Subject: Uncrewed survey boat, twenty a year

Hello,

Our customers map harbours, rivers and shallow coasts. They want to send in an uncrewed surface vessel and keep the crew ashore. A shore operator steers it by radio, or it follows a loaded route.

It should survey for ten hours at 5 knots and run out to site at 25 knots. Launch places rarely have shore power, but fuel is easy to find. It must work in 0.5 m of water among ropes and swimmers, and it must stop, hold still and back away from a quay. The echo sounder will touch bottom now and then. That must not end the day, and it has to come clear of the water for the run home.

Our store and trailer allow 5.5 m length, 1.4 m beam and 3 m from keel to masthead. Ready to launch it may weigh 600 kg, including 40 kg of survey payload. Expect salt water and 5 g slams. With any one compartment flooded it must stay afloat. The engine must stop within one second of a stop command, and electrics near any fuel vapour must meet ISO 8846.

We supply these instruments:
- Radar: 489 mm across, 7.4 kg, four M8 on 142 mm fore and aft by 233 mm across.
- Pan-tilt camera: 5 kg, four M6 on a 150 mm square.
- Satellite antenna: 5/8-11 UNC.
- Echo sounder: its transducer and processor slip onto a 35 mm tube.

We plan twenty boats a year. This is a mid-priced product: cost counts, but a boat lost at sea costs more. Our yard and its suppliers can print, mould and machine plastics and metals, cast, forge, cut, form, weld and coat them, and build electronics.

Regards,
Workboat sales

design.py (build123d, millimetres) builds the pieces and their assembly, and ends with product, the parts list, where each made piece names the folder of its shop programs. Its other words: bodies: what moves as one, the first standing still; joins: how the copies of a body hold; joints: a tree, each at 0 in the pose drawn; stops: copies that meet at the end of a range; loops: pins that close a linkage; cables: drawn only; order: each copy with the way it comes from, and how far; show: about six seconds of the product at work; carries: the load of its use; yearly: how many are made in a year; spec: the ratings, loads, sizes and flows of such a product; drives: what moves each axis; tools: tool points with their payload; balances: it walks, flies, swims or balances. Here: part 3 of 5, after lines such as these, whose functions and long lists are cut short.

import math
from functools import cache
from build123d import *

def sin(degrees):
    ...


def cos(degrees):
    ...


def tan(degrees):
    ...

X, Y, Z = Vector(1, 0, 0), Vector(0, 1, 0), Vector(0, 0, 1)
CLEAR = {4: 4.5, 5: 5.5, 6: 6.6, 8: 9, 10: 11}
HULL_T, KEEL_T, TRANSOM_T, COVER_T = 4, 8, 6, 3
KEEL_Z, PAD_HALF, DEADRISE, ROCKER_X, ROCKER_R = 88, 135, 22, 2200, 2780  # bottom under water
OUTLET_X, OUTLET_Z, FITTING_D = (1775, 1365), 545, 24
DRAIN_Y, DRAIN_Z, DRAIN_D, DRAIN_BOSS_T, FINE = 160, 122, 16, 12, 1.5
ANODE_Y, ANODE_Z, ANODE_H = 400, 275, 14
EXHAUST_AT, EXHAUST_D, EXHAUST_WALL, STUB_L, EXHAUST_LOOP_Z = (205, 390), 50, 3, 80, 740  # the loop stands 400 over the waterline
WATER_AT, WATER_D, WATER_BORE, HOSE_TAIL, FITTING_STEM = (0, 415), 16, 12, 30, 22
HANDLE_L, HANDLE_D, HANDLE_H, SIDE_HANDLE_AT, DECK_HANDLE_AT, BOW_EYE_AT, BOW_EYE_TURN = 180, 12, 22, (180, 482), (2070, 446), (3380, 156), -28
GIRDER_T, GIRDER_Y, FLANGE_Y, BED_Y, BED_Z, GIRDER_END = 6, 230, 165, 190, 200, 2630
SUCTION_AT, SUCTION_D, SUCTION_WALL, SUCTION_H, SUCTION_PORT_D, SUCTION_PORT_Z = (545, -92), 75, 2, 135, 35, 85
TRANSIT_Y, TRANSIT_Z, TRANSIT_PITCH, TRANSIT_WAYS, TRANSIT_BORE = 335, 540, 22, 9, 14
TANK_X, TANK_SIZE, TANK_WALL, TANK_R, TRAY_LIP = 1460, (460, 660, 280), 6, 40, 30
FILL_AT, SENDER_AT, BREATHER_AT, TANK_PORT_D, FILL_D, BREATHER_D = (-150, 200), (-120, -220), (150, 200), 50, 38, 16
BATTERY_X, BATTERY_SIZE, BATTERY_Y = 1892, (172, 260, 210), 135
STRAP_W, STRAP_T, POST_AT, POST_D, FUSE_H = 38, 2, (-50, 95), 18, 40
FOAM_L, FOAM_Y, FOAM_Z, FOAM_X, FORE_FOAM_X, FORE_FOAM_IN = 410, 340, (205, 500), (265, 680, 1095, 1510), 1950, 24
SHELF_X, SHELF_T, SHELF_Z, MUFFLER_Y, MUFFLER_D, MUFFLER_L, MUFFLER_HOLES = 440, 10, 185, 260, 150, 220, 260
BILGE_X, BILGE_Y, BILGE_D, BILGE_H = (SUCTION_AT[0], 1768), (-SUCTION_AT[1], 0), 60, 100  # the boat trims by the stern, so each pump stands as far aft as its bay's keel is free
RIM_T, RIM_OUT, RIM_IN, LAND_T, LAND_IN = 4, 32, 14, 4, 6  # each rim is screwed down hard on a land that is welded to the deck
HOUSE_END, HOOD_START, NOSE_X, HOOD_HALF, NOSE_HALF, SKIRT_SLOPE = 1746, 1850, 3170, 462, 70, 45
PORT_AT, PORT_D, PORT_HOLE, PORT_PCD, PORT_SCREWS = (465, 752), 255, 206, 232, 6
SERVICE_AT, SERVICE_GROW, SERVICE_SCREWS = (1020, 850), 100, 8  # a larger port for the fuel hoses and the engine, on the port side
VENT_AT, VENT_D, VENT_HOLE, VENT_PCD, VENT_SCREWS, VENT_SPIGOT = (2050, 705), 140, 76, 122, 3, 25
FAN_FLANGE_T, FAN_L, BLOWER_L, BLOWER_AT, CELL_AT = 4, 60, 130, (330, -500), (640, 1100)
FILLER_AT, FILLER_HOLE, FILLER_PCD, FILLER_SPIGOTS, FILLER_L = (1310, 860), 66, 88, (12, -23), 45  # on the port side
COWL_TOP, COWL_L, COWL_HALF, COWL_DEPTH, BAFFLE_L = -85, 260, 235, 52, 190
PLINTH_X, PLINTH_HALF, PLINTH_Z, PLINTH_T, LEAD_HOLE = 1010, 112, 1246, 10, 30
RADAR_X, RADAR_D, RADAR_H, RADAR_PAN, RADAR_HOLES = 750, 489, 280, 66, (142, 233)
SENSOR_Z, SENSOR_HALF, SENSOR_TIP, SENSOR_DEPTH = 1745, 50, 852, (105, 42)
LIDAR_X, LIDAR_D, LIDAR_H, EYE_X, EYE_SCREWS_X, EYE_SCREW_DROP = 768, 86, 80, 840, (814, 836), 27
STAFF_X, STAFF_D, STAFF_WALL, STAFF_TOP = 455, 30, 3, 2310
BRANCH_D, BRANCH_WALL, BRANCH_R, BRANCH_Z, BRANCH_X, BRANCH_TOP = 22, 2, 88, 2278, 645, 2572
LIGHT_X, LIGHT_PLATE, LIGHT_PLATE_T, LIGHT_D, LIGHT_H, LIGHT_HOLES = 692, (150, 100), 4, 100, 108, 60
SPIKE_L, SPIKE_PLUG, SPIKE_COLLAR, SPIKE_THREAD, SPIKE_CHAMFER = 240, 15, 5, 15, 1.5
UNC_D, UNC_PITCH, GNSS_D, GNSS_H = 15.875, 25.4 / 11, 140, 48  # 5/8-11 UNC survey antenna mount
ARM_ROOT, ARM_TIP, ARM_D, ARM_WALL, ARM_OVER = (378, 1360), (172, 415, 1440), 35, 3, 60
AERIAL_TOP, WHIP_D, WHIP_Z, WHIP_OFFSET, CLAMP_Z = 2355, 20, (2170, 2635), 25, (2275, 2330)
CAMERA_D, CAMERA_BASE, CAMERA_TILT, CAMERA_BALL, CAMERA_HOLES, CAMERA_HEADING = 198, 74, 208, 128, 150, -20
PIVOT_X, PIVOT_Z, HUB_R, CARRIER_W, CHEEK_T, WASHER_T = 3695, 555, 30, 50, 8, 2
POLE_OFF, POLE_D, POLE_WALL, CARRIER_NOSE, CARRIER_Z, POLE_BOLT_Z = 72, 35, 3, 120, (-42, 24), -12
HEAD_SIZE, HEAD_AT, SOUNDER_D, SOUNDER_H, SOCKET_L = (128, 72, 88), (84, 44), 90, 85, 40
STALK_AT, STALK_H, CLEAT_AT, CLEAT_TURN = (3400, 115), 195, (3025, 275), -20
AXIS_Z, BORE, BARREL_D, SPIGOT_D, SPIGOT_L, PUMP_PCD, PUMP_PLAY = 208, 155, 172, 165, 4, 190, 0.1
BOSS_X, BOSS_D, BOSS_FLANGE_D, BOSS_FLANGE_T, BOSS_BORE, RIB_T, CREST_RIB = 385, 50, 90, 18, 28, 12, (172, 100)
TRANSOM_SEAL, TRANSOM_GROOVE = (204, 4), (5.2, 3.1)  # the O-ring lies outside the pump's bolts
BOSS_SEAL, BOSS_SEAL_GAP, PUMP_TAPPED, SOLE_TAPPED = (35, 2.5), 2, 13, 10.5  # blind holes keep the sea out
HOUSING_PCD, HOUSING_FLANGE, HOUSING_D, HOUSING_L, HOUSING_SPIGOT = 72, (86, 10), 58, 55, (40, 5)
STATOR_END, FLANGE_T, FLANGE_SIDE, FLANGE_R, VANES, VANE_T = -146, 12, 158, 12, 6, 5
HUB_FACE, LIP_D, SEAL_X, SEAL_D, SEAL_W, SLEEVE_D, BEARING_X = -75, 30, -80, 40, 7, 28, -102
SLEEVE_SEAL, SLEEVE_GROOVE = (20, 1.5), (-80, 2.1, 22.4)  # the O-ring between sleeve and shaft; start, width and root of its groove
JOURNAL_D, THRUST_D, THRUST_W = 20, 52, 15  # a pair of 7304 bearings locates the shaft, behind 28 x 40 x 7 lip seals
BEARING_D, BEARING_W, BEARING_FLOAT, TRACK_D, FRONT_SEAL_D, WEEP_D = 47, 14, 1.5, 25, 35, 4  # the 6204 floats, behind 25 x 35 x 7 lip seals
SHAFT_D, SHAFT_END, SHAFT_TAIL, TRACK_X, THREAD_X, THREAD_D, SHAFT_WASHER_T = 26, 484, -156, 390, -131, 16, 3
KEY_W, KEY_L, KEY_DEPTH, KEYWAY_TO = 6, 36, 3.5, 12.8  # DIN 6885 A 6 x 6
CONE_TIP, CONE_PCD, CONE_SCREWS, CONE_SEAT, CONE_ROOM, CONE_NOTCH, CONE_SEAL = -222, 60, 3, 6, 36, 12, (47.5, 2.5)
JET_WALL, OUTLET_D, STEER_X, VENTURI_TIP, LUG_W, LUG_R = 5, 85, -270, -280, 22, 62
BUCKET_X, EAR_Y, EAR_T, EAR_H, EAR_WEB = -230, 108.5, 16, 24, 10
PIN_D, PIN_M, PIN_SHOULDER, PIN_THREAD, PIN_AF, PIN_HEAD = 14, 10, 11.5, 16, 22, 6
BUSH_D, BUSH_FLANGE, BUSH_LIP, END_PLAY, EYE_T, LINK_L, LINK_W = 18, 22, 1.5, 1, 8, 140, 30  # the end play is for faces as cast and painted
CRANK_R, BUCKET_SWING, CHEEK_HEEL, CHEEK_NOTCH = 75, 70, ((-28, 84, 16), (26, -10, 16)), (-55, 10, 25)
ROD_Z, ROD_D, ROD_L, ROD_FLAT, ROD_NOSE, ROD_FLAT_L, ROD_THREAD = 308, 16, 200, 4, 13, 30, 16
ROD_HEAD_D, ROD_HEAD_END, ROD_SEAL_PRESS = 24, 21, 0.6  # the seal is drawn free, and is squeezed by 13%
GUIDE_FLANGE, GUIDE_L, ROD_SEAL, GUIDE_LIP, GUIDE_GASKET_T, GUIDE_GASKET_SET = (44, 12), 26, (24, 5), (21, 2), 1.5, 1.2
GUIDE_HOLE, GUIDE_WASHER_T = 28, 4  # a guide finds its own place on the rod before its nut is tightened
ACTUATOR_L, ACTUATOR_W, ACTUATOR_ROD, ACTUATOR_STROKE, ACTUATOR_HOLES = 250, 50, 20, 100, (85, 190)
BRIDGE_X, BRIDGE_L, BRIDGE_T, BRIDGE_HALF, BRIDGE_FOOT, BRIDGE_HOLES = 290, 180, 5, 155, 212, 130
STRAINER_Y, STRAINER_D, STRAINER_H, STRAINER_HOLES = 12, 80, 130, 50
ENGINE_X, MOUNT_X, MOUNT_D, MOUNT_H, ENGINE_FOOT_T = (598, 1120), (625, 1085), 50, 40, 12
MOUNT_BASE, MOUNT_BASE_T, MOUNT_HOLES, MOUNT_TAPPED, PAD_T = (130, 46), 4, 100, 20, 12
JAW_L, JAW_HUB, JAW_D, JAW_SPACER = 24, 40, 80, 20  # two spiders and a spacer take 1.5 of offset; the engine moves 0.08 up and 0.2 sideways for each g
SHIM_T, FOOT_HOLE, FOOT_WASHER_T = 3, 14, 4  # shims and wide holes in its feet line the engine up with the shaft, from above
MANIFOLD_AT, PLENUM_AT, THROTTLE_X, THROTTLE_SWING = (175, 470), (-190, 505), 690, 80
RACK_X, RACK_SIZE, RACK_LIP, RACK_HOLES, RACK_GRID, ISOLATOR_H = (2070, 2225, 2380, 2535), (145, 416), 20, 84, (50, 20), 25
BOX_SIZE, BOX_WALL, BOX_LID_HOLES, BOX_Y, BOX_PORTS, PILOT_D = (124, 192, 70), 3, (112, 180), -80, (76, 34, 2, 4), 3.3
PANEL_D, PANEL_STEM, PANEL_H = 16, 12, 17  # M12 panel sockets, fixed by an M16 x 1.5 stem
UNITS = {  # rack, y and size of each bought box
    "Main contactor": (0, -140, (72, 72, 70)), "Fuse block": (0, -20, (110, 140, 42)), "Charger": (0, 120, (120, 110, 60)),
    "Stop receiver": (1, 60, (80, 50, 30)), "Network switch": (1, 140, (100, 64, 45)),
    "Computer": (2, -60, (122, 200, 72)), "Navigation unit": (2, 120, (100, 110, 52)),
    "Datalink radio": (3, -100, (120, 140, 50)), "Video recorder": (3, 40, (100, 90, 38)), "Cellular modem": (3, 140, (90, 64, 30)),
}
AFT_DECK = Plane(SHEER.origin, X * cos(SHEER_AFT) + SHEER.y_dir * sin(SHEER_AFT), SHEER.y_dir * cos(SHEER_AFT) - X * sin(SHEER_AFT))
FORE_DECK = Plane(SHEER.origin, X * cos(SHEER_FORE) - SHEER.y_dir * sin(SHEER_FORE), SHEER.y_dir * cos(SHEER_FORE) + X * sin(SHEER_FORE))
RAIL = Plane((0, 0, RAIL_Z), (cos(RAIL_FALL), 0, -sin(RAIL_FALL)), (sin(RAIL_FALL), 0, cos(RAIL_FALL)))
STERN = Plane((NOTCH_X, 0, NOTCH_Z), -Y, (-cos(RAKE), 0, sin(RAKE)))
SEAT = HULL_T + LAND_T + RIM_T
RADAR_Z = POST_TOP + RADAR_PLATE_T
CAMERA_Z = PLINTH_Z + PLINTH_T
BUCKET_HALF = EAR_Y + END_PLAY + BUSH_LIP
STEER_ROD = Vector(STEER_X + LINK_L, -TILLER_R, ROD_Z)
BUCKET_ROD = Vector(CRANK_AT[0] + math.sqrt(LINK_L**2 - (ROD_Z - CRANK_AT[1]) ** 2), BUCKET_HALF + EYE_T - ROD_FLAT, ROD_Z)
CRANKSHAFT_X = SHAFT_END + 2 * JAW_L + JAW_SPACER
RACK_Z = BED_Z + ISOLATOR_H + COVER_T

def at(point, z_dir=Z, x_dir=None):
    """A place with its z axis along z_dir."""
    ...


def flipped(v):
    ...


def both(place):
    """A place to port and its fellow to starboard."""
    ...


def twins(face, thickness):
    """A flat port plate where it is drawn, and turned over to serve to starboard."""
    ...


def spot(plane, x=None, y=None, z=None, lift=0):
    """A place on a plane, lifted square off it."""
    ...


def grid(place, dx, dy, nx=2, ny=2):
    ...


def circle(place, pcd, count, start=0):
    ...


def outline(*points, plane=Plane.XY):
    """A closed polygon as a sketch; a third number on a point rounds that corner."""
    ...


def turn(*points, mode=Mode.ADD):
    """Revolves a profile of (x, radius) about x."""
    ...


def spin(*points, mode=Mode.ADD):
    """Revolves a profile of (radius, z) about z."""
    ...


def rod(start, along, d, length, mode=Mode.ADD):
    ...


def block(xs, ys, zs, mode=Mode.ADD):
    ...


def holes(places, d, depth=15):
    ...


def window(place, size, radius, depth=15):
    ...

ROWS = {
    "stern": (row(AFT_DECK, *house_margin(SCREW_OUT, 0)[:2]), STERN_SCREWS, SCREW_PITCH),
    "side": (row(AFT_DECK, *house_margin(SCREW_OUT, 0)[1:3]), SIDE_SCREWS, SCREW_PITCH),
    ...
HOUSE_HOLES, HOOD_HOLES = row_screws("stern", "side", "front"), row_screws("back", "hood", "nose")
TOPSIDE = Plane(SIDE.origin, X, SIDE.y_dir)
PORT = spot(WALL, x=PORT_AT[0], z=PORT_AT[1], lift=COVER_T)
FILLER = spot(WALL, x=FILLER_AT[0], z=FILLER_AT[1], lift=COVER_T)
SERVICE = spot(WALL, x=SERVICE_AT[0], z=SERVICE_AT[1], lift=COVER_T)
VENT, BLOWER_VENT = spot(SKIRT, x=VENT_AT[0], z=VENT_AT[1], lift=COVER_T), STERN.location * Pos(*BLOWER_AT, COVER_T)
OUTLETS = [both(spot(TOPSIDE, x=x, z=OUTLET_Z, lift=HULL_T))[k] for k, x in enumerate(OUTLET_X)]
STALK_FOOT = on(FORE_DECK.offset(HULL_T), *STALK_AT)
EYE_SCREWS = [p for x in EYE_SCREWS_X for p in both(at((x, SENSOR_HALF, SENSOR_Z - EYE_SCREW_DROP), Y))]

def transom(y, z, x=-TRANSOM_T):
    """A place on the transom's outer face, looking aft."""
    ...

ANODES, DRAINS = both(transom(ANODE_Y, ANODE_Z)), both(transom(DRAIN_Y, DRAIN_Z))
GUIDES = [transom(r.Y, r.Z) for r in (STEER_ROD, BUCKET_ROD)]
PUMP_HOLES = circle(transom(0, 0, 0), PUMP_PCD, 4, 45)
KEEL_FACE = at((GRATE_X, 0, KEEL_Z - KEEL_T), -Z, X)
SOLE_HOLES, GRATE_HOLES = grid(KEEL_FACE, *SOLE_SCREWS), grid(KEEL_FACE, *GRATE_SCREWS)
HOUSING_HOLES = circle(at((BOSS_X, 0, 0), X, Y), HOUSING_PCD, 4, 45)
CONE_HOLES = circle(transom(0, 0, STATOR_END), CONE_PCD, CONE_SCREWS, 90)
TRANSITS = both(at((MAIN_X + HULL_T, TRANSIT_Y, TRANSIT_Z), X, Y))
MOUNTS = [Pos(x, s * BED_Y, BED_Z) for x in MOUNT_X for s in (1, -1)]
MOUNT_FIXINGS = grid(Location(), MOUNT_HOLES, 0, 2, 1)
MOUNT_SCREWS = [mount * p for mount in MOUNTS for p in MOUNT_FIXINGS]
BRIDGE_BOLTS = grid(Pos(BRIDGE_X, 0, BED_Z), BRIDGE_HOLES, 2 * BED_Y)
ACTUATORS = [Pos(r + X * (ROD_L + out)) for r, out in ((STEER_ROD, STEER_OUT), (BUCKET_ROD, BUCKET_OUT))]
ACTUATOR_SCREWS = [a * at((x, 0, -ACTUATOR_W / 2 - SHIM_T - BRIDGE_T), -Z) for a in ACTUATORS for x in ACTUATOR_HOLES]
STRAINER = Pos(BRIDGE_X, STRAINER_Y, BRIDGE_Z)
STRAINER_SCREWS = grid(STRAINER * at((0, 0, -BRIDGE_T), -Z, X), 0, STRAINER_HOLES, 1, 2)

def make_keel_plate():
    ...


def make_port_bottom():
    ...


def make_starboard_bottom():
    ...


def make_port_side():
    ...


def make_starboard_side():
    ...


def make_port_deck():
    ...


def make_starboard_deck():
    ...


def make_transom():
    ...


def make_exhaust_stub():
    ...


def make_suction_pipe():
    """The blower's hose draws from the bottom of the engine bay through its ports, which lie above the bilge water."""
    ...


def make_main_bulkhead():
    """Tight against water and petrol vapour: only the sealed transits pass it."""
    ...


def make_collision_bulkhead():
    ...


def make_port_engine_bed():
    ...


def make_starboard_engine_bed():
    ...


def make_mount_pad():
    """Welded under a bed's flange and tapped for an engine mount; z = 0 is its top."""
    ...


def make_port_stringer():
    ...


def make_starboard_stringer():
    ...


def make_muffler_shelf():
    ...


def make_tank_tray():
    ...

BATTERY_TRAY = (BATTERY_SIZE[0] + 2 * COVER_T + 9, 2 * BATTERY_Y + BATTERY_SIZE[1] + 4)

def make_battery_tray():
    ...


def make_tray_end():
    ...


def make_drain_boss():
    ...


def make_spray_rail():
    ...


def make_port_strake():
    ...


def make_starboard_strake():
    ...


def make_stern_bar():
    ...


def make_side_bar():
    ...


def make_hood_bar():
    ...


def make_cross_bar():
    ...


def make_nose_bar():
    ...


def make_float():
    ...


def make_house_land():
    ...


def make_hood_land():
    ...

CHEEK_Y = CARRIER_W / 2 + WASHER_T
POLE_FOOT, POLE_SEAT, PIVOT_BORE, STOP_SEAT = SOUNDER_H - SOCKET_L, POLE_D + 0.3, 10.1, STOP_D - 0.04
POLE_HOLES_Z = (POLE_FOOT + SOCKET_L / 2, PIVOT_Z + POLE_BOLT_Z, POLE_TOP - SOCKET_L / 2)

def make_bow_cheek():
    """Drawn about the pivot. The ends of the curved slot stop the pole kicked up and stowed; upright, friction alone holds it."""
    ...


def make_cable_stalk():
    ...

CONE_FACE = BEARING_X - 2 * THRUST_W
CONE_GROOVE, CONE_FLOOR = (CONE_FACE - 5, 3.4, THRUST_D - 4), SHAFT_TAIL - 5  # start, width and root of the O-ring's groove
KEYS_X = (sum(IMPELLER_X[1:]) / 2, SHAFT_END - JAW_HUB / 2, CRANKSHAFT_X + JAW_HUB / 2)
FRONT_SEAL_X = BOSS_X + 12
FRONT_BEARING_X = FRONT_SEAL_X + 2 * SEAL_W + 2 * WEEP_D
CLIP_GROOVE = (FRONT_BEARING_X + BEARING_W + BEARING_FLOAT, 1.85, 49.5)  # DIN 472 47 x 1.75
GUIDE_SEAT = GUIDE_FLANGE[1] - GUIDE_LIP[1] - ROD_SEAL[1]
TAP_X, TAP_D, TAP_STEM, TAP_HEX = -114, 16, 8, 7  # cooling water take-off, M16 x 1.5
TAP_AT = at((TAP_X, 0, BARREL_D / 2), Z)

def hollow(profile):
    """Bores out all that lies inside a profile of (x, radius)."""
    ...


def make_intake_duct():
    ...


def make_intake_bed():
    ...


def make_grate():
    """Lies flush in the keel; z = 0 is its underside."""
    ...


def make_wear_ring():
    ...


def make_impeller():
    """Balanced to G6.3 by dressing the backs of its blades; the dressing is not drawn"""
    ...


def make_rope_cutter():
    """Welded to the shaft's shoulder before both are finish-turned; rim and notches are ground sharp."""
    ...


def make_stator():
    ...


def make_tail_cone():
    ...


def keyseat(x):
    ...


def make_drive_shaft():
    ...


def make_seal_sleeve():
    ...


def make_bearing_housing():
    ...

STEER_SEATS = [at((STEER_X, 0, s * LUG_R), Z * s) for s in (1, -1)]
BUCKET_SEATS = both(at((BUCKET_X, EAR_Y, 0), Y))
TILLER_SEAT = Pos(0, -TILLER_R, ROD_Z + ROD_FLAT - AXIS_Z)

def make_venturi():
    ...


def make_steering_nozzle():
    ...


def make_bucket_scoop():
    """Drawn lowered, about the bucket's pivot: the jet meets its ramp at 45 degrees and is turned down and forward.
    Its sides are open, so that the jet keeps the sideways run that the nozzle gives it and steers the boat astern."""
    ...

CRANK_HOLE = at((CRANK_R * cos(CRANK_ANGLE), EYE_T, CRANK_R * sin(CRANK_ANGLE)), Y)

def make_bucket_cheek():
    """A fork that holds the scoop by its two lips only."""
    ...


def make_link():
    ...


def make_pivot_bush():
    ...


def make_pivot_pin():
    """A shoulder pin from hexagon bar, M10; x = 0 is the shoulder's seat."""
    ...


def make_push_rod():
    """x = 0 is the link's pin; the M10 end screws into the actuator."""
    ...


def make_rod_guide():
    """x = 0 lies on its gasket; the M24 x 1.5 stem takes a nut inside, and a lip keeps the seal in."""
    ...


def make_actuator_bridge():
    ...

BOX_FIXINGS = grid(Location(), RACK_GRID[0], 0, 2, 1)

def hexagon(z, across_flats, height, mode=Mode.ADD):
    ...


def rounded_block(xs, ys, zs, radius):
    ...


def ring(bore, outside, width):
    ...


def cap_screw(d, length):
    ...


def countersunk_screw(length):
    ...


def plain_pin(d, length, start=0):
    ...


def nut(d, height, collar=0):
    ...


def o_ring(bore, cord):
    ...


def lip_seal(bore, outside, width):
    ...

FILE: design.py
def make_circlip():
    with BuildPart() as part:
        add(ring(42, CLIP_GROOVE[2], 1.75))
        block((-4, 4), (0, 30), (0, 2), Mode.SUBTRACT)
    return part.part


def make_key():
    with BuildPart() as part:
        with BuildSketch():
            SlotOverall(KEY_L, KEY_W)
        extrude(amount=KEY_W)
    return part.part


def sectors(x, radii, angle, width, count, start):
    for k in range(count):
        section = outline((x, radii[0]), (x + width, radii[0]), (x + width, radii[1]), (x, radii[1]), plane=Plane.XY.rotated((start + k * 360 / count, 0, 0)))
        revolve(section, Axis.X, angle)


def jaws(x, start):
    sectors(x, (19.2, JAW_D / 2), 40, JAW_L - 2, 3, start)


def make_coupling_hub():
    with BuildPart() as part:
        rod((-JAW_HUB, 0, 0), X, JAW_D, JAW_HUB)
        jaws(0, -20)
        hollow([(-JAW_HUB, JOURNAL_D / 2), (0, JOURNAL_D / 2)])
        block((-JAW_HUB, 0), (-KEY_W / 2, KEY_W / 2), (0, KEYWAY_TO), Mode.SUBTRACT)
        rod((-JAW_HUB / 2, 0, 0), Z, 6, JAW_D, Mode.SUBTRACT)
    return part.part


def make_coupling_spacer():
    with BuildPart() as part:
        turn((0, 13), (JAW_SPACER, 13), (JAW_SPACER, JAW_D / 2), (0, JAW_D / 2))
        jaws(2 - JAW_L, 40)
        jaws(JAW_SPACER, -20)
    return part.part


def make_coupling_spider():
    with BuildPart() as part:
        turn((0, 13), (JAW_L, 13), (JAW_L, 19), (0, 19))
        sectors(0, (18, JAW_D / 2), 20, JAW_L, 6, 20)
    return part.part


ENGINE_FOOT = BED_Z + MOUNT_H + SHIM_T - AXIS_Z
MANIFOLD, PLENUM = [Vector(0, y, z - AXIS_Z) for y, z in (MANIFOLD_AT, PLENUM_AT)]
PLENUM_FACE = THROTTLE_X + 30
ENGINE_PORTS = {  # where hoses and cables meet the engine, and the way they leave
    "exhaust": (Vector(900, 262, MANIFOLD.Z), -X), "water": (Vector(655, 0, 240), -X), "fuel": (Vector(1075, -130, 385), X),
    "plus": (Vector(1050, -190, 150), X), "minus": (Vector(1100, -100, 130), Z), "harness": (Vector(1075, -40, 350), X),
}


def make_engine():
    (aft, fore), bores = ENGINE_X, (760, 860, 960)
    with BuildPart() as part:
        rounded_block((aft + 32, fore), (-140, 140), (-100, 115), 30)
        rod((aft, 0, 0), X, 215, 64)
        rounded_block((680, 1040), (-95, 95), (90, 325), 15)
        rounded_block((670, 1050), (-112, 112), (305, 420), 22)
        for x in MOUNT_X:
            block((x - MOUNT_D / 2, x + MOUNT_D / 2), (-BED_Y - 25, BED_Y + 25), (ENGINE_FOOT, ENGINE_FOOT + ENGINE_FOOT_T))
        rod(MANIFOLD + X * 700, X, 80, 330)
        rod(MANIFOLD + X * 985, Y, 64, 120)
        rod(PLENUM + X * PLENUM_FACE, X, 110, 320)
        for x in bores:
            rod((x, 0, MANIFOLD.Z), Y, 46, MANIFOLD.Y)
            rod((x + 20, 0, PLENUM.Z + 10), -Y, 44, -PLENUM.Y)
            rod((x, 0, 410), Z, 34, 40)
        rounded_block((850, 1030), (-225, -85), (105, 195), 30)  # starter
        rod((830, 130, 40), Y, 76, 85)  # oil filter
        for name, d, length in (("exhaust", 50, 85), ("water", WATER_D, 40), ("fuel", 14, 300), ("plus", 14, 30), ("minus", 14, 30), ("harness", 30, 40)):
            point, way = ENGINE_PORTS[name]
            rod(point, -way, d, length)
        rod((780, -130, 385), -Z, 12, 70)
        rod((aft, 0, 0), X, 40.2, 200, Mode.SUBTRACT)
        rod(PLENUM + X * PLENUM_FACE, X, 46, 60, Mode.SUBTRACT)
        holes([Pos(0, 0, ENGINE_FOOT - BED_Z) * p for p in MOUNTS], FOOT_HOLE)
        holes([at(PLENUM + Vector(PLENUM_FACE, 0, s * 40), X) for s in (1, -1)], 6, 16)
    return part.part


def make_crankshaft():
    with BuildPart() as part:
        turn((CRANKSHAFT_X, 0), (CRANKSHAFT_X, JOURNAL_D / 2), (ENGINE_X[0] - 5, JOURNAL_D / 2), (ENGINE_X[0] - 5, 20), (ENGINE_X[0] + 199.8, 20), (ENGINE_X[0] + 199.8, 0))
        keyseat(KEYS_X[2])
    return part.part


def make_throttle_body():
    with BuildPart() as part:
        rod((-45, 0, 0), X, 60, 75)
        block((22, 30), (-16, 16), (-50, 50))
        rounded_block((-28, 20), (-78, -24), (-45, 25), 6)
        hollow([(-45, 23), (30, 23)])
        rod((0, -50, 0), Y, 8.1, 78, Mode.SUBTRACT)
        holes([at((30, 0, s * 40), X) for s in (1, -1)], CLEAR[6], 9)
    return part.part


def make_flame_arrester():
    with BuildPart() as part:
        turn((-32, 30), (-32, 33), (-50, 33), (-50, 48), (-105, 48, 6), (-105, 0), (-100, 0), (-100, 30))
        for x in range(-94, -55, 12):
            holes([at((x, 0, 0), (0, cos(a), sin(a))) for a in range(0, 180, 45)], 9, 50)
    return part.part


def make_exhaust_flap():
    """A rubber duckbill that keeps following seas out of the exhaust."""
    with BuildPart() as part:
        r = EXHAUST_D / 2
        for radius, lip, mode in ((r + 4, 5, Mode.ADD), (r, 1, Mode.SUBTRACT)):
            with BuildPart(mode=mode):
                rod((0, 0, -25), Z, 2 * radius, 70)
                extrude(outline((-40, -25), (40, -25), (lip + r + 3, 5), (lip, 45), (-lip, 45), (-lip - r - 3, 5), plane=Plane.XZ), 40, both=True, mode=Mode.INTERSECT)
    return part.part


def make_butterfly():
    with BuildPart() as part:
        rod((-0.75, 0, 0), X, 45.4, 1.5)
        rod((0, -49.9, 0), Y, 8, 77.8)
    return part.part


def bobbin(d, height, thread, stud):
    """A rubber mount with a stud below and a tapped hole above."""
    with BuildPart() as part:
        spin((0, -stud), (thread / 2, -stud), (thread / 2, 0), (d / 2, 0), (d / 2, 3), (0.44 * d, height / 2), (d / 2, height - 3), (d / 2, height), (0, height))
        holes([Pos(0, 0, height)], thread, 1.6 * thread)
    return part.part


def make_engine_mount():
    """A stiff rubber cone, captive in a flanged cup, with a tapped core."""
    with BuildPart() as part:
        with BuildSketch():
            RectangleRounded(*MOUNT_BASE, 12)
        extrude(amount=MOUNT_BASE_T)
        r = MOUNT_D / 2
        spin((0, 0), (r, 0), (r, MOUNT_H - 14, 4), (r - 8, MOUNT_H - 10), (r - 8, MOUNT_H - 5), (r, MOUNT_H - 5), (r, MOUNT_H), (0, MOUNT_H))
        holes(MOUNT_FIXINGS, CLEAR[8])
        holes([Pos(0, 0, MOUNT_H)], 10, MOUNT_TAPPED)
    return part.part


MUFFLER_PORTS = [Vector(MUFFLER_L / 2 + 35, 35, MUFFLER_D / 2 + 30), Vector(60, 0, MUFFLER_D + 50)]  # in at the end, out at the top


def make_muffler():
    with BuildPart() as part:
        with Locations(at((0, 0, MUFFLER_D / 2 + 8), X)):
            Cylinder(MUFFLER_D / 2, MUFFLER_L)
        fillet(part.edges().filter_by(GeomType.CIRCLE), 6)
        block((-MUFFLER_HOLES / 2 - 15, MUFFLER_HOLES / 2 + 15), (-25, 25), (0, 6))
        block((-MUFFLER_L / 2 + 10, MUFFLER_L / 2 - 10), (-25, 25), (0, 20))
        rod(MUFFLER_PORTS[0], -X, EXHAUST_D, 60)
        rod(MUFFLER_PORTS[1], -Z, EXHAUST_D, 60)
        holes(grid(Location(), MUFFLER_HOLES, 0, 2, 1), CLEAR[8], 7)
    return part.part


def make_actuator_case():
    half = ACTUATOR_W / 2
    with BuildPart() as part:
        rounded_block((0, ACTUATOR_L), (-half, half), (-half, half), 5)
        rounded_block((ACTUATOR_L - 40, ACTUATOR_L + 4), (-half - 2, half + 2), (2 - half, 72), 8)
        rod((100, 0, 47), X, 42, ACTUATOR_L - 130)
        rod((0, 0, 0), X, ACTUATOR_ROD + 0.1, ACTUATOR_STROKE + 40, Mode.SUBTRACT)
        holes([Pos(x, 0, -half) for x in ACTUATOR_HOLES], 6, 13)
    return part.part


def make_actuator_rod():
    with BuildPart() as part:
        rod((0, 0, 0), X, ACTUATOR_ROD, ACTUATOR_STROKE + 50)
        rod((0, 0, 0), X, 10, ROD_THREAD + 4, Mode.SUBTRACT)
    return part.part

def make_battery():
    length, width, height = BATTERY_SIZE
    with BuildPart() as part:
        rounded_block((-length / 2, length / 2), (-width / 2, width / 2), (0, height), 5)
        for side in (1, -1):
            rod((POST_AT[0], side * POST_AT[1], height - 1), Z, POST_D, POST_D + 1)
    return part.part


def make_terminal_fuse():
    with BuildPart() as part:
        rounded_block((-20, 20), (-18, 18), (1, FUSE_H), 4)
        rod((0, 0, 0), Z, POST_D, POST_D, Mode.SUBTRACT)
    return part.part


def strap(tray_half, half, height, radius):
    """Webbing with its buckle, round a load and the tray under it; z = 0 is the tray's underside."""
    def loop(grow):
        side = [(tray_half + grow, -grow, 6 + grow), (tray_half + grow, TRAY_LIP + 1), (half + grow, height - radius - 5), (half + grow, height + grow, radius + grow)]
        return outline(*side, *[(-p[0], *p[1:]) for p in side[::-1]], plane=Plane.XZ)

    with BuildPart() as part:
        extrude(loop(STRAP_T), STRAP_W / 2, both=True)
        extrude(loop(0), STRAP_W / 2, both=True, mode=Mode.SUBTRACT)
        block((0, 55), (-STRAP_W / 2 - 3, STRAP_W / 2 + 3), (height + 1, height + 12))
    return part.part


def sockets(size):
    """Where plugs go into the top of a bought box."""
    return [p.position for p in grid(Pos(0, 0, size[2] + 12), 22, 22, 3, min(int(size[1] // 22), 6))]


def unit(size):
    length, width, height = size
    with BuildPart() as part:
        with BuildSketch():
            RectangleRounded(length, width, 6)
        extrude(amount=height)
        for point in sockets(size):
            rod(point, -Z, 15, 13)
        for x in range(35, int(length / 2) - 4, 8):
            for side in (1, -1):
                block((side * x, side * (x + 3)), (8 - width / 2, width / 2 - 8), (height - 1, height + 5))
        holes(BOX_FIXINGS, 5, 10)
    return part.part


def duct_fan(length):
    """An in-line fan that slips over a vent's spigot and shares its screws; z = 0 lies on the inside of the wall."""
    with BuildPart() as part:
        r, flange, tail = VENT_HOLE / 2, VENT_D / 2 - 2, length - HOSE_TAIL
        spin((r + 0.5, 0), (flange, 0), (flange, FAN_FLANGE_T), (r + 4, FAN_FLANGE_T), (r + 4, tail), (SUCTION_D / 2, tail), (SUCTION_D / 2, length), (r - 3, length), (r - 3, VENT_SPIGOT), (r + 0.5, VENT_SPIGOT))
        rod((0, 0, VENT_SPIGOT + 3), Z, 34, length - VENT_SPIGOT - 6)
        with Locations(*[Rot(0, 0, k * 72) * Pos(25.5, 0, VENT_SPIGOT + 17) * Rot(40, 0, 0) for k in range(5)]):
            Box(21, 16, 2)
        holes(circle(Location(), VENT_PCD, VENT_SCREWS), CLEAR[4])
    return part.part


TRANSIT_BORES = grid(Location(), TRANSIT_PITCH, 0, TRANSIT_WAYS, 1)


def make_cable_transit():
    with BuildPart() as part:
        for grow, height in ((0, -12), (20, 8)):
            with BuildSketch():
                RectangleRounded(TRANSIT_WAYS * TRANSIT_PITCH + grow, TRANSIT_PITCH + grow, 6)
            extrude(amount=height)
        holes(TRANSIT_BORES, TRANSIT_BORE)
    return part.part


def grommet(hole, bore, sheet):
    with BuildPart() as part:
        r = hole / 2
        spin((bore / 2, -2), (r + 1, -2), (r + 1, 0), (r, 0), (r, sheet), (r + 3, sheet), (r + 3, sheet + 2), (bore / 2, sheet + 2))
    return part.part


def make_bilge_pump():
    with BuildPart() as part:
        r = BILGE_D / 2
        spin((0, 0), (r, 0), (r, 28), (r - 4, 30), (r - 4, BILGE_H, 6), (9.5, BILGE_H), (9.5, BILGE_H + 25), (0, BILGE_H + 25))
        for place in circle(Pos(0, 0, 12), BILGE_D, 12):
            with Locations(place):
                Cylinder(3, 16, mode=Mode.SUBTRACT)
    return part.part


def fitting(flange, height, stem, length, bore):
    """A flanged fitting; its stem runs down through the wall at z = 0."""
    with BuildPart() as part:
        spin((bore / 2, -length), (stem / 2, -length), (stem / 2, 0), (flange / 2, 0), (flange / 2, height, height / 2), (bore / 2, height))
    return part.part


def make_drain_plug():
    with BuildPart() as part:
        spin((0, -DRAIN_D), (DRAIN_D / 2, -DRAIN_D), (DRAIN_D / 2, 0), (13, 0), (13, 3), (0, 3))
        hexagon(3, 17, 7)
    return part.part


def hose_tail(root, way=1, barbs=3):
    """The outline of a barbed tail for the cooling hose, as (radius, z) from its root to its tip."""
    r, step = WATER_D / 2, way * HOSE_TAIL / (barbs + 1)
    return [(r, root), *[(r + rise, root + k * step) for k in range(1, barbs + 1) for rise in (0, 0.8)], (r, root + way * HOSE_TAIL)]


def make_water_nipple():
    """Its slotted foot lies flush in the stator, where the jet sweeps it clean."""
    with BuildPart() as part:
        spin((0, -TAP_STEM), (TAP_D / 2, -TAP_STEM), *hose_tail(TAP_HEX), (0, TAP_HEX + HOSE_TAIL))
        hexagon(0, 22, TAP_HEX)
        rod((0, 0, 1.5 - TAP_STEM), Z, WATER_BORE, 60, Mode.SUBTRACT)
        for y, length in ((-3.5, 9), (0, 11.5), (3.5, 9)):
            window(Pos(0, y, -TAP_STEM), (length, 2.5), 1, 2)
    return part.part


def make_water_fitting():
    with BuildPart() as part:
        r, inner, outer = WATER_BORE / 2, hose_tail(-FITTING_STEM, -1), hose_tail(5)
        spin((r, inner[-1][1]), *inner[::-1], (FITTING_D / 2, -FITTING_STEM), (FITTING_D / 2, 0), (20, 0), (20, 5, 2), *outer, (r, outer[-1][1]))
    return part.part


STRAINER_PORTS = [Vector(s * (STRAINER_D / 2 + HOSE_TAIL), 0, STRAINER_H - 30) for s in (-1, 1)]


def make_strainer():
    with BuildPart() as part:
        r = STRAINER_D / 2
        spin((0, 0), (r, 0), (r, STRAINER_H - 14), (r + 4, STRAINER_H - 14), (r + 4, STRAINER_H, 3), (0, STRAINER_H))
        rod(STRAINER_PORTS[0], X, WATER_D, STRAINER_D + 2 * HOSE_TAIL)
        holes(grid(Location(), 0, STRAINER_HOLES, 1, 2), 6, 13)
    return part.part


def make_panel_socket():
    with BuildPart() as part:
        spin((0, -PANEL_STEM), (PANEL_D / 2, -PANEL_STEM), (PANEL_D / 2, 0), (6, 0), (6, PANEL_H), (0, PANEL_H))
        hexagon(0, 19, 5)
    return part.part


SWITCH_STEM = [(0, -50), (FITTING_D / 2 - 1, -50), (FITTING_D / 2 - 1, -20), (FITTING_D / 2, -20), (FITTING_D / 2, 0)]


def make_stop_button():
    with BuildPart() as part:
        spin(*SWITCH_STEM, (30, 0), (30, 3), (11, 3), (11, 18), (20, 18), (20, 32, 8), (0, 32))
    return part.part


def make_key_switch():
    with BuildPart() as part:
        spin(*SWITCH_STEM, (17, 0), (17, 10, 3), (0, 10))
        rounded_block((-2.5, 2.5), (-12, 12), (8, 34), 2)
    return part.part


def make_cellular_antenna():
    with BuildPart() as part:
        spin((0, -FITTING_STEM), (FITTING_D / 2, -FITTING_STEM), (FITTING_D / 2, 0), (40, 0), (36, 26, 10), (0, 26))
    return part.part


def make_fuel_filler():
    with BuildPart() as part:
        r = FILLER_HOLE / 2
        spin((0, -12), (r, -12), (r, 0), (r + 19, 0), (r + 19, 4), (r, 4), (r, 14, 4), (0, 14))
        for x, d in zip(FILLER_SPIGOTS, (FILL_D, BREATHER_D)):
            rod((x, 0, 0), -Z, d, FILLER_L)
        holes(circle(Location(), FILLER_PCD, 3), CLEAR[4])
    return part.part


def tank_fitting(spigot):
    """Clamps in the tank's wall and takes a hose."""
    with BuildPart() as part:
        r = TANK_PORT_D / 2
        spin((spigot / 2 - 3, -20), (r, -20), (r, 0), (r + 14, 0), (r + 14, 12), (spigot / 2, 12), (spigot / 2, 40), (spigot / 2 - 3, 40))
    return part.part


def make_fuel_pump():
    with BuildPart() as part:
        add(tank_fitting(14))
        floor = TANK_WALL + 6 - TANK_SIZE[2]
        spin((4, -20), (8, -20), (8, floor + 120), (21, floor + 120), (21, floor), (4, floor))
        block((14, 34), (-10, 10), (12, 30))
    return part.part


def port_ring(grow=0, screws=PORT_SCREWS):
    with BuildPart() as part:
        r, outside = (PORT_HOLE + grow) / 2, (PORT_D + grow) / 2
        spin((r - 9, -14), (r - 0.5, -14), (r - 0.5, 0), (outside, 0), (outside, 14, 4), (r + 3, 14), (r + 3, 7), (r - 9, 7))
        with Locations(*circle(Pos(0, 0, 14), PORT_PCD + grow, screws)):
            CounterBoreHole(CLEAR[4] / 2, 4.5, 5, 15)
    return part.part


def port_lid(grow=0):
    with BuildPart() as part:
        r = (PORT_HOLE + grow) / 2
        spin((0, -12), (r - 9, -12), (r - 9, 7), (r + 2, 7), (r + 2, 15), (0, 15))
        holes(circle(Pos(0, 0, 15), 150, 2, -20), 30, 10)
    return part.part


def make_vent():
    """A mushroom vent whose ball valve shuts on capsize."""
    with BuildPart() as part:
        r = VENT_HOLE / 2
        spin((r - 4, -VENT_SPIGOT), (r, -VENT_SPIGOT), (r, 0), (VENT_D / 2, 0), (VENT_D / 2, 6, 3), (r, 6), (r, 16), (52, 16), (52, 28, 9), (0, 28), (0, 22), (r - 4, 22))
        for angle in (0, 60, 120):
            window(at((0, 0, 11), (cos(angle), sin(angle), 0), Z), (9.6, 30), 1, r + 2)
        holes(circle(Location(), VENT_PCD, VENT_SCREWS), CLEAR[4])
    return part.part


def make_cleat():
    with BuildPart() as part:
        with Locations(at((0, 0, 40), X)):
            Cylinder(10, 190)
        fillet(part.edges().filter_by(GeomType.CIRCLE), 8)
        for x in (-35, 35):
            with Locations((x, 0, 20)):
                Cone(17, 8, 40)
    return part.part


def make_pad_eye():
    with BuildPart() as part:
        with Locations(Rot(90, 0, 0)):
            Torus(22, 5)
        split(bisect_by=Plane.XY.offset(2), keep=Keep.TOP)
        with BuildSketch():
            SlotOverall(84, 28)
        extrude(amount=4)
    return part.part


def make_handle():
    with BuildPart() as part:
        half = HANDLE_L / 2
        with BuildLine() as path:
            FilletPolyline((-half, 0, 0), (-half, 0, HANDLE_H), (half, 0, HANDLE_H), (half, 0, 0), radius=1.5 * HANDLE_D)
        with BuildSketch(Pos(-half, 0, 0)):
            Circle(HANDLE_D / 2)
        sweep(path=path.wire())
    return part.part


def make_radar_pan():
    with BuildPart() as part:
        r = RADAR_D / 2
        spin((0, 0), (r - 55, 0, 25), (r - 4, RADAR_PAN - 14), (r - 4, RADAR_PAN), (r - 9, RADAR_PAN), (r - 60, 22), (55, 22), (55, 90), (15.05, 90), (15.05, 40), (0, 40))
        holes(grid(Location(), *RADAR_HOLES), 8, 16)
    return part.part


def make_radar_dome():
    def shell(inset):
        r = RADAR_D / 2 - inset
        return (0, RADAR_PAN), (r, RADAR_PAN), (r - 27, RADAR_H - 16 - inset, 42 - inset), (70, RADAR_H - inset, 400), (0, RADAR_H - inset)

    with BuildPart() as part:
        spin(*shell(0))
        spin(*shell(7), mode=Mode.SUBTRACT)
    return part.part


def make_radar_scanner():
    with BuildPart() as part:
        spin((0, 40.1), (15, 40.1), (15, 91), (50, 91), (50, 105), (0, 105))
        rounded_block((-28, 28), (-195, 195), (100, 235), 8)
    return part.part


def make_camera_base():
    with BuildPart() as part:
        r = CAMERA_D / 2
        spin((0, 0), (r + 16, 0), (r + 16, 10, 3), (r - 7, 10), (r - 7, CAMERA_BASE), (30, CAMERA_BASE), (30, CAMERA_BASE + 25), (0, CAMERA_BASE + 25))
        holes(grid(Location(), CAMERA_HOLES, CAMERA_HOLES), CLEAR[6])
    return part.part


def make_camera_yoke():
    with BuildPart() as part:
        r = CAMERA_D / 2
        rod((0, 0, CAMERA_BASE + 0.2), Z, CAMERA_D, CAMERA_TILT - CAMERA_BASE - 0.2)
        with Locations((0, 0, CAMERA_TILT)):
            Sphere(r, arc_size1=0, align=None)
        rod((0, -CAMERA_BALL / 2 - 0.2, CAMERA_TILT), Y, CAMERA_D + 3, CAMERA_BALL + 0.4, Mode.SUBTRACT)
        half = CAMERA_BALL / 2 + 0.2
        extrude(outline((-half, r), (-half, -r + 3, 55), (half, -r + 3, 55), (half, r), plane=Plane((0, 0, CAMERA_TILT), Y, X)), CAMERA_D, mode=Mode.SUBTRACT)
        rod((0, -80, CAMERA_TILT), Y, 40.1, 160, Mode.SUBTRACT)
        rod((0, 0, CAMERA_BASE), Z, 60.1, 25.2, Mode.SUBTRACT)
    return part.part


CAMERA_FACE, DAY_D, THERMAL_D = 73, 50, 64
DAY_WINDOWS, THERMAL_WINDOW = [at((CAMERA_FACE - 3, s * 29, 28), X) for s in (1, -1)], at((CAMERA_FACE - 3, 0, -33), X)


def make_camera_ball():
    with BuildPart() as part:
        Sphere(CAMERA_D / 2, rotation=(90, 0, 0))
        block((-200, CAMERA_FACE), (-CAMERA_BALL / 2, CAMERA_BALL / 2), (-200, 200), Mode.INTERSECT)
        rod((0, -79, 0), Y, 40, 158)
        for place, d in ((DAY_WINDOWS[0], DAY_D), (DAY_WINDOWS[1], DAY_D), (THERMAL_WINDOW, THERMAL_D)):
            rod(place.position, X, d, 4, Mode.SUBTRACT)
    return part.part


def make_laser_scanner():
    with BuildPart() as part:
        r = LIDAR_D / 2
        spin((0, 0), (r, 0), (r, 18), (r - 3, 18), (r - 5, LIDAR_H - 14), (r - 3, LIDAR_H - 14), (r - 3, LIDAR_H, 5), (0, LIDAR_H))
        holes([Location()], 6, 12)
    return part.part


def make_fixed_camera():
    with BuildPart() as part:
        half = SENSOR_HALF - COVER_T
        rounded_block((EYE_X - 40, EYE_X + 45), (-half, half), (SENSOR_Z - 108, SENSOR_Z - 8), 6)
        rod((EYE_X, 0, SENSOR_Z - 58), X, 44, 80)
        holes(EYE_SCREWS, 5, 13)
    return part.part


def make_masthead_light():
    with BuildPart() as part:
        r = LIGHT_D / 2
        spin((0, 0), (r, 0), (r, 14), (r - 4, 16), (r - 4, LIGHT_H - 14), (r + 2, LIGHT_H - 12), (r + 2, LIGHT_H, 4), (0, LIGHT_H))
        holes(grid(Location(), 0, LIGHT_HOLES, 1, 2), 5, 12)
    return part.part


def make_satellite_antenna():
    with BuildPart() as part:
        r = GNSS_D / 2
        spin((0, 0), (16, 0), (16, 12), (r, 20), (r, GNSS_H - 12, 10), (25, GNSS_H, 100), (0, GNSS_H))
        holes([Location()], UNC_D, SPIKE_THREAD + 3)
    return part.part


def make_whip():
    with BuildPart() as part:
        spin((0, 0), (WHIP_D / 2, 0), (WHIP_D / 2, WHIP_Z[1] - WHIP_Z[0], 6), (0, WHIP_Z[1] - WHIP_Z[0]))
    return part.part


def make_whip_clamp():
    with BuildPart() as part:
        with BuildSketch():
            SlotCenterToCenter(WHIP_OFFSET, BRANCH_D + 8)
        extrude(amount=16)
        holes([Pos(WHIP_OFFSET / 2, 0, 0)], BRANCH_D, 20)
        holes([Pos(-WHIP_OFFSET / 2, 0, 0)], WHIP_D, 20)
    return part.part


def make_sounder_head():
    (length, width, height), (x, z) = HEAD_SIZE, HEAD_AT
    with BuildPart() as part:
        rounded_block((x - length / 2, x + length / 2), (-width / 2, width / 2), (z, z + height), 13)
        rod((POLE_OFF, 0, z), Z, POLE_D + 0.2, SOCKET_L, Mode.SUBTRACT)
        holes([at((POLE_OFF, 0, z + SOCKET_L / 2), Y)], CLEAR[6], width)
    return part.part


def make_transducer():
    with BuildPart() as part:
        spin((0, 0), (SOUNDER_D / 2, 0, 4), (SOUNDER_D / 2, 36, 10), (CARRIER_W / 2, POLE_FOOT), (CARRIER_W / 2, SOUNDER_H), (POLE_D / 2 + 0.1, SOUNDER_H), (POLE_D / 2 + 0.1, POLE_FOOT), (0, POLE_FOOT))
        holes([at((0, 0, POLE_HOLES_Z[0]), Y)], CLEAR[6], CARRIER_W)
    return part.part


def make_clamp_lever():
    with BuildPart() as part:
        rod((0, 0, 0), Z, 24, 30)
        rounded_block((0, 112), (-9, 9), (17, 29), 5)
        holes([Location()], 10, 24)
    return part.part


def tube_plug(d, wall, bore=0, squeeze=0.25):
    with BuildPart() as part:
        r = d / 2 - wall + squeeze
        spin((bore / 2, -12), (r - 1, -12), (r, -10), (r, 0), (d / 2, 0), (d / 2, 5, 3), (bore / 2, 5))
    return part.part


def make_stalk_gland():
    with BuildPart() as part:
        spin((BRANCH_D / 2, -14), (14, -14), (14, 6), (9, 16), (5, 16), (5, 0), (BRANCH_D / 2, 0))
    return part.part


# ---------------------------------------------------------------- Places

ALONG = Rot(0, -90, 0)  # lays a turned piece's x along a place's z
PUMP = Pos(0, 0, AXIS_Z)
PUMP_SEATS = [PUMP * p * Pos(0, 0, FLANGE_T - STATOR_END) for p in PUMP_HOLES]
NOZZLE = PUMP * Pos(STEER_X, 0, 0)
BUCKET = PUMP * Pos(BUCKET_X, 0, 0) * Rot(0, BUCKET_SWING, 0)
PIVOT = Pos(PIVOT_X, 0, PIVOT_Z)
CAMERA = Pos(PLINTH_X, 0, CAMERA_Z)
CAMERA_HEAD = CAMERA * Rot(0, 0, CAMERA_HEADING)
CAMERA_EYE = CAMERA_HEAD * Pos(0, 0, CAMERA_TILT)
RADAR = Pos(RADAR_X, 0, RADAR_Z)
THROTTLE = PUMP * Pos(PLENUM + X * THROTTLE_X)
TANK = Pos(TANK_X, 0, BED_Z + COVER_T)
BATTERIES = [Pos(BATTERY_X, s * BATTERY_Y, BED_Z + COVER_T) for s in (1, -1)]
PLUS_POSTS = [b * Pos(POST_AT[0], -POST_AT[1], BATTERY_SIZE[2]) for b in BATTERIES]
MUFFLER = Pos(SHELF_X, MUFFLER_Y, SHELF_Z)
BOX = Pos(RACK_X[1], BOX_Y, RACK_Z)
UNIT_AT = {name: Pos(RACK_X[rack], y, RACK_Z) for name, (rack, y, _) in UNITS.items()}
COWL = STERN.location * Pos(0, COWL_TOP, COVER_T)
RODS = [Pos(STEER_ROD), at(BUCKET_ROD, Y, X)]
CRANK_SEAT = BUCKET * Pos(0, BUCKET_HALF, 0) * CRANK_HOLE
LINK_SEATS = [NOZZLE * TILLER_SEAT, RODS[0] * Pos(0, 0, ROD_FLAT), CRANK_SEAT, RODS[1] * Pos(0, 0, ROD_FLAT)]
PIN_SEATS = [PUMP * p for p in STEER_SEATS + BUCKET_SEATS] + LINK_SEATS
LINKS = [at((a.position + b.position) / 2, Plane(a).z_dir, b.position - a.position) * Pos(0, 0, END_PLAY + BUSH_LIP) for a, b in (LINK_SEATS[:2], LINK_SEATS[2:])]
AERIALS = both(Pos(ARM_TIP))
CLEATS = both(spot(FORE_DECK, *CLEAT_AT, lift=HULL_T) * Rot(0, 0, CLEAT_TURN))
HOOD_TURN = -math.degrees(math.atan((HOOD_HALF - NOSE_HALF) / (NOSE_X - HOOD_START)))
HANDLES = both(spot(TOPSIDE, x=SIDE_HANDLE_AT[0], z=SIDE_HANDLE_AT[1], lift=HULL_T)) + both(spot(FORE_DECK, *DECK_HANDLE_AT, lift=HULL_T) * Rot(0, 0, HOOD_TURN))
BOW_EYES = both(spot(FORE_DECK, *BOW_EYE_AT, lift=HULL_T) * Rot(0, 0, BOW_EYE_TURN))
POLE_BOLTS = [at((PIVOT_X + POLE_OFF, -width / 2, z), -Y) for z, width in zip(POLE_HOLES_Z, (CARRIER_W, CARRIER_W, HEAD_SIZE[1]))]
RIM_SCREWS = [both(p * Pos(0, 0, SEAT))[side] for places in (HOUSE_HOLES, HOOD_HOLES) for side in (0, 1) for p in places]
PORT_HOLES = [p for port in both(PORT) for p in circle(port, PORT_PCD, PORT_SCREWS)] + circle(SERVICE, PORT_PCD + SERVICE_GROW, SERVICE_SCREWS)
FILLER_HOLES, VENTS = circle(FILLER, FILLER_PCD, 3), both(VENT) + [BLOWER_VENT]
VENT_HOLES = [p for vent in VENTS for p in circle(vent, VENT_PCD, VENT_SCREWS)]
SPIKE = Pos(STAFF_X, 0, STAFF_TOP)
FORE_FLOAT = Vector(FORE_FOAM_X, -FORE_FOAM_IN, -FORE_FOAM_IN * tan(DEADRISE))  # slid down the bottom, clear of the side's curve
FLOATS = [p for point in [X * x for x in FOAM_X] + [FORE_FLOAT] for p in (Pos(point), Pos(flipped(point)) * Rot(0, 0, 180))]
WHIPS = [p * Pos(-WHIP_OFFSET, 0, WHIP_Z[0] - ARM_TIP[2]) for p in AERIALS]


def axial(x):
    """A place on the pump's axis, looking forward."""
    return at((x, 0, AXIS_Z), X, Y)


def behind(place, thickness):
    """The far side of a wall, for a nut."""
    return place * Pos(0, 0, -thickness) * Rot(180, 0, 0)


def lifted(places, height):
    return [p * Pos(0, 0, height) for p in places]


if __name__ == "__main__":
    nut4, nut6, nut8, nut16, nut24 = nut(4, 3.2, 1.8), nut(6, 5.2, 1.8), nut(8, 6.8, 2.4), nut(16, 14.8, 4.8), nut(24, 12)
    inner_ring, outer_ring = ring(JOURNAL_D, 28.6, BEARING_W), ring(28.7, BEARING_D, BEARING_W)
    hub_bearings = [axial(BEARING_X - THRUST_W), axial(CONE_FACE)]
    sleeve_seal, shaft_seal = lip_seal(SLEEVE_D, SEAL_D, SEAL_W), lip_seal(TRACK_D, FRONT_SEAL_D, SEAL_W)

    def copies(piece, places):
        return [place * piece for place in places]

    assembly = Compound(children=[
        make_keel_plate(),  # Keel plate-1
        make_port_bottom(),  # Port bottom-1
        make_starboard_bottom(),  # Starboard bottom-1
        make_port_side(),  # Port side-1
        make_starboard_side(),  # Starboard side-1
        make_port_deck(),  # Port deck-1
        make_starboard_deck(),  # Starboard deck-1
        make_transom(),  # Transom-1
        make_main_bulkhead(),  # Main bulkhead-1
        make_collision_bulkhead(),  # Collision bulkhead-1
        make_port_engine_bed(),  # Port engine bed-1
        make_starboard_engine_bed(),  # Starboard engine bed-1
        *copies(make_mount_pad(), lifted(MOUNTS, -GIRDER_T)),  # Mount pad
        Pos(*SUCTION_AT, KEEL_Z) * make_suction_pipe(),  # Suction pipe-1
        make_port_stringer(),  # Port stringer-1
        make_starboard_stringer(),  # Starboard stringer-1
        make_muffler_shelf(),  # Muffler shelf-1
        Pos(TANK_X, 0, BED_Z) * make_tank_tray(),  # Tank tray-1
        Pos(BATTERY_X, 0, BED_Z) * make_battery_tray(),  # Battery tray-1
        *copies(make_tray_end(), both(at((BATTERY_X, BATTERY_TRAY[1] / 2, BED_Z + TRAY_LIP / 2), Y, X))),  # Tray end
        *copies(make_drain_boss(), [behind(p, TRANSOM_T) for p in DRAINS]),  # Drain boss
        transom(*EXHAUST_AT, STUB_L / 2) * make_exhaust_stub(),  # Exhaust stub-1
        transom(*EXHAUST_AT, -STUB_L / 2) * make_exhaust_flap(),  # Exhaust flap-1
        transom(*WATER_AT) * make_water_fitting(),  # Water fitting-1
        behind(transom(*WATER_AT), TRANSOM_T) * nut24,  # Fitting nut-1
        *copies(make_spray_rail(), twins(RAIL, -HULL_T)),  # Spray rail
        *copies(make_stern_bar(), both(ROWS["stern"][0])),  # Stern bar
        *copies(make_side_bar(), both(ROWS["side"][0])),  # Side bar
        *copies(make_hood_bar(), both(ROWS["hood"][0])),  # Hood bar
        *copies(make_cross_bar(), both(ROWS["front"][0]) + both(ROWS["back"][0])),  # Cross bar
        *copies(make_nose_bar(), both(ROWS["nose"][0])),  # Nose bar
        *copies(make_house_land(), twins(AFT_DECK.offset(HULL_T), LAND_T)),  # House land
        *copies(make_hood_land(), twins(FORE_DECK.offset(HULL_T), LAND_T)),  # Hood land
        *copies(make_bow_cheek(), [PIVOT * Pos(0, y, 0) for y in (CHEEK_Y, -CHEEK_Y - CHEEK_T)]),  # Bow cheek
        Pos(STALK_FOOT) * make_cable_stalk(),  # Cable stalk-1
        Pos(STALK_FOOT + Z * STALK_H) * make_stalk_gland(),  # Stalk gland-1
        *copies(make_cleat(), CLEATS),  # Cleat
        *copies(make_handle(), HANDLES),  # Handle
        make_port_strake(),  # Port strake-1
        make_starboard_strake(),  # Starboard strake-1
        *copies(make_float(), FLOATS),  # Float
        *copies(make_cable_transit(), TRANSITS),  # Cable transit
        *copies(make_drain_plug(), DRAINS),  # Drain plug
        *copies(ring(CLEAR[8], 70, ANODE_H), ANODES),  # Anode
        *copies(cap_screw(8, 30), lifted(ANODES, ANODE_H)),  # Anode bolt
        *copies(nut8, [behind(p, TRANSOM_T) for p in ANODES]),  # Anode nut
        *copies(fitting(40, 5, FITTING_D, 45, 17), OUTLETS),  # Bilge outlet
        *copies(nut24, [behind(p, HULL_T) for p in OUTLETS]),  # Outlet nut
        *copies(make_bilge_pump(), [Pos(x, y, KEEL_Z) for x, y in zip(BILGE_X, BILGE_Y)]),  # Bilge pump
        PUMP * make_intake_duct(),  # Intake duct-1
        axial(TRANSOM_GROOVE[1] / 2) * o_ring(*TRANSOM_SEAL),  # Transom O-ring-1
        PUMP * make_intake_bed(),  # Intake bed-1
        *copies(countersunk_screw(20), SOLE_HOLES + GRATE_HOLES),  # Keel screw
        Pos(KEEL_FACE.position) * make_grate(),  # Grate-1
        axial(BOSS_X - HOUSING_SPIGOT[1] - BOSS_SEAL_GAP / 2) * o_ring(*BOSS_SEAL),  # Housing O-ring-1
        PUMP * make_bearing_housing(),  # Bearing housing-1
        *copies(shaft_seal, [axial(FRONT_SEAL_X + k * SEAL_W) * Rot(180, 0, 0) for k in (1, 2)]),  # Shaft seal
        axial(CLIP_GROOVE[0]) * make_circlip(),  # Circlip-1
        *copies(cap_screw(6, 25), [PUMP * p for p in lifted(HOUSING_HOLES, HOUSING_FLANGE[1])]),  # Housing screw
        axial(FRONT_BEARING_X) * inner_ring,  # Bearing inner ring-1
        axial(FRONT_BEARING_X) * outer_ring,  # Bearing outer ring-1
        *copies(ring(JOURNAL_D, 33, THRUST_W), hub_bearings),  # Thrust inner ring
        *copies(ring(33.1, THRUST_D, THRUST_W), hub_bearings),  # Thrust outer ring
        PUMP * make_wear_ring(),  # Wear ring-1
        PUMP * make_drive_shaft(),  # Drive shaft-1
        *copies(make_key(), [PUMP * Pos(x, 0, JOURNAL_D / 2 - KEY_DEPTH) for x in KEYS_X]),  # Key
        PUMP * Rot(90, 0, 0) * make_impeller(),  # Impeller-1
        PUMP * make_rope_cutter(),  # Rope cutter-1
        PUMP * make_seal_sleeve(),  # Seal sleeve-1
        axial(SLEEVE_GROOVE[0] + SLEEVE_GROOVE[1] / 2) * o_ring(*SLEEVE_SEAL),  # Sleeve O-ring-1
        PUMP * make_stator(),  # Stator-1
        *copies(sleeve_seal, [axial(SEAL_X - k * SEAL_W) for k in (1, 2, 3)]),  # Hub seal
        behind(axial(CONE_FACE), 0) * ring(17, 30, SHAFT_WASHER_T),  # Shaft washer-1
        behind(axial(CONE_FACE), SHAFT_WASHER_T) * nut16,  # Shaft nut-1
        PUMP * make_tail_cone(),  # Tail cone-1
        axial(CONE_GROOVE[0] - CONE_GROOVE[1] / 2) * o_ring(*CONE_SEAL),  # Cone O-ring-1
        *copies(cap_screw(4, 16), [PUMP * p for p in lifted(CONE_HOLES, CONE_SEAT)]),  # Cone screw

        PUMP * TAP_AT * make_water_nipple(),  # Water nipple-1
        PUMP * make_venturi(),  # Venturi-1
        *copies(ring(8.4, 16, 1.6), PUMP_SEATS),  # Pump washer
        *copies(cap_screw(8, 170), lifted(PUMP_SEATS, 1.6)),  # Pump bolt
        NOZZLE * make_steering_nozzle(),  # Steering nozzle-1
        BUCKET * make_bucket_scoop(),  # Bucket scoop-1
        *copies(make_bucket_cheek(), [BUCKET * Pos(0, y, 0) for y in (BUCKET_HALF, -BUCKET_HALF - EYE_T)]),  # Bucket cheek
        *copies(make_pivot_bush(), [p * ALONG for p in lifted(PIN_SEATS, END_PLAY)]),  # Pivot bush
        *copies(make_pivot_pin(), [p * ALONG for p in PIN_SEATS]),  # Pivot pin
        behind(CRANK_SEAT, EYE_T) * nut(PIN_M, 5),  # Crank nut-1
        *copies(make_link(), LINKS),  # Link
        *copies(make_push_rod(), RODS),  # Push rod
        *copies(make_rod_guide(), [p * ALONG for p in lifted(GUIDES, GUIDE_GASKET_SET)]),  # Rod guide
        *copies(ring(FITTING_D - 2, GUIDE_FLANGE[0], GUIDE_GASKET_T), GUIDES),  # Guide gasket
        *copies(lip_seal(ROD_D - ROD_SEAL_PRESS, ROD_SEAL[0] + ROD_SEAL_PRESS, ROD_SEAL[1]), lifted(GUIDES, GUIDE_GASKET_SET + GUIDE_SEAT)),  # Rod seal
        *copies(ring(25, 44, GUIDE_WASHER_T), [behind(p, TRANSOM_T) for p in GUIDES]),  # Guide washer
        *copies(nut24, [behind(p, TRANSOM_T + GUIDE_WASHER_T) for p in GUIDES]),  # Guide nut
        make_actuator_bridge(),  # Actuator bridge-1
        *copies(make_actuator_case(), ACTUATORS),  # Actuator case
        *copies(make_actuator_rod(), [Pos(r + X * ROD_L) for r in (STEER_ROD, BUCKET_ROD)]),  # Actuator rod
        *copies(ring(CLEAR[6], 30, SHIM_T), [behind(p, BRIDGE_T) for p in ACTUATOR_SCREWS]),  # Actuator shim
        *copies(cap_screw(6, 20), ACTUATOR_SCREWS),  # Actuator screw
        STRAINER * make_strainer(),  # Strainer-1
        *copies(cap_screw(6, 16), STRAINER_SCREWS),  # Strainer screw
        *copies(cap_screw(8, 25), lifted(BRIDGE_BOLTS, BRIDGE_T)),  # Bridge bolt
        *copies(nut8, [behind(p, GIRDER_T) for p in BRIDGE_BOLTS]),  # Bridge nut
        *copies(make_coupling_hub(), [PUMP * Pos(SHAFT_END, 0, 0), PUMP * Pos(CRANKSHAFT_X, 0, 0) * Rot(0, 0, 180)]),  # Coupling hub
        *copies(make_coupling_spider(), [PUMP * Pos(x, 0, 0) for x in (SHAFT_END, CRANKSHAFT_X - JAW_L)]),  # Coupling spider
        PUMP * Pos(SHAFT_END + JAW_L, 0, 0) * make_coupling_spacer(),  # Coupling spacer-1
        *copies(plain_pin(6, 16, -16), [PUMP * Pos(x, 0, JOURNAL_D / 2 - KEY_DEPTH + KEY_W + 16) for x in KEYS_X[1:]]),  # Set screw
        PUMP * make_engine(),  # Engine-1
        PUMP * make_crankshaft(),  # Crankshaft-1
        THROTTLE * make_throttle_body(),  # Throttle body-1
        THROTTLE * make_flame_arrester(),  # Flame arrester-1
        THROTTLE * make_butterfly(),  # Throttle butterfly-1
        *copies(cap_screw(6, 20), [THROTTLE * at((22, 0, s * 40), -X) for s in (1, -1)]),  # Throttle screw
        *copies(make_engine_mount(), MOUNTS),  # Engine mount
        *copies(cap_screw(8, 20), lifted(MOUNT_SCREWS, MOUNT_BASE_T)),  # Mount screw
        *copies(ring(CLEAR[10], MOUNT_D, SHIM_T), lifted(MOUNTS, MOUNT_H)),  # Engine shim
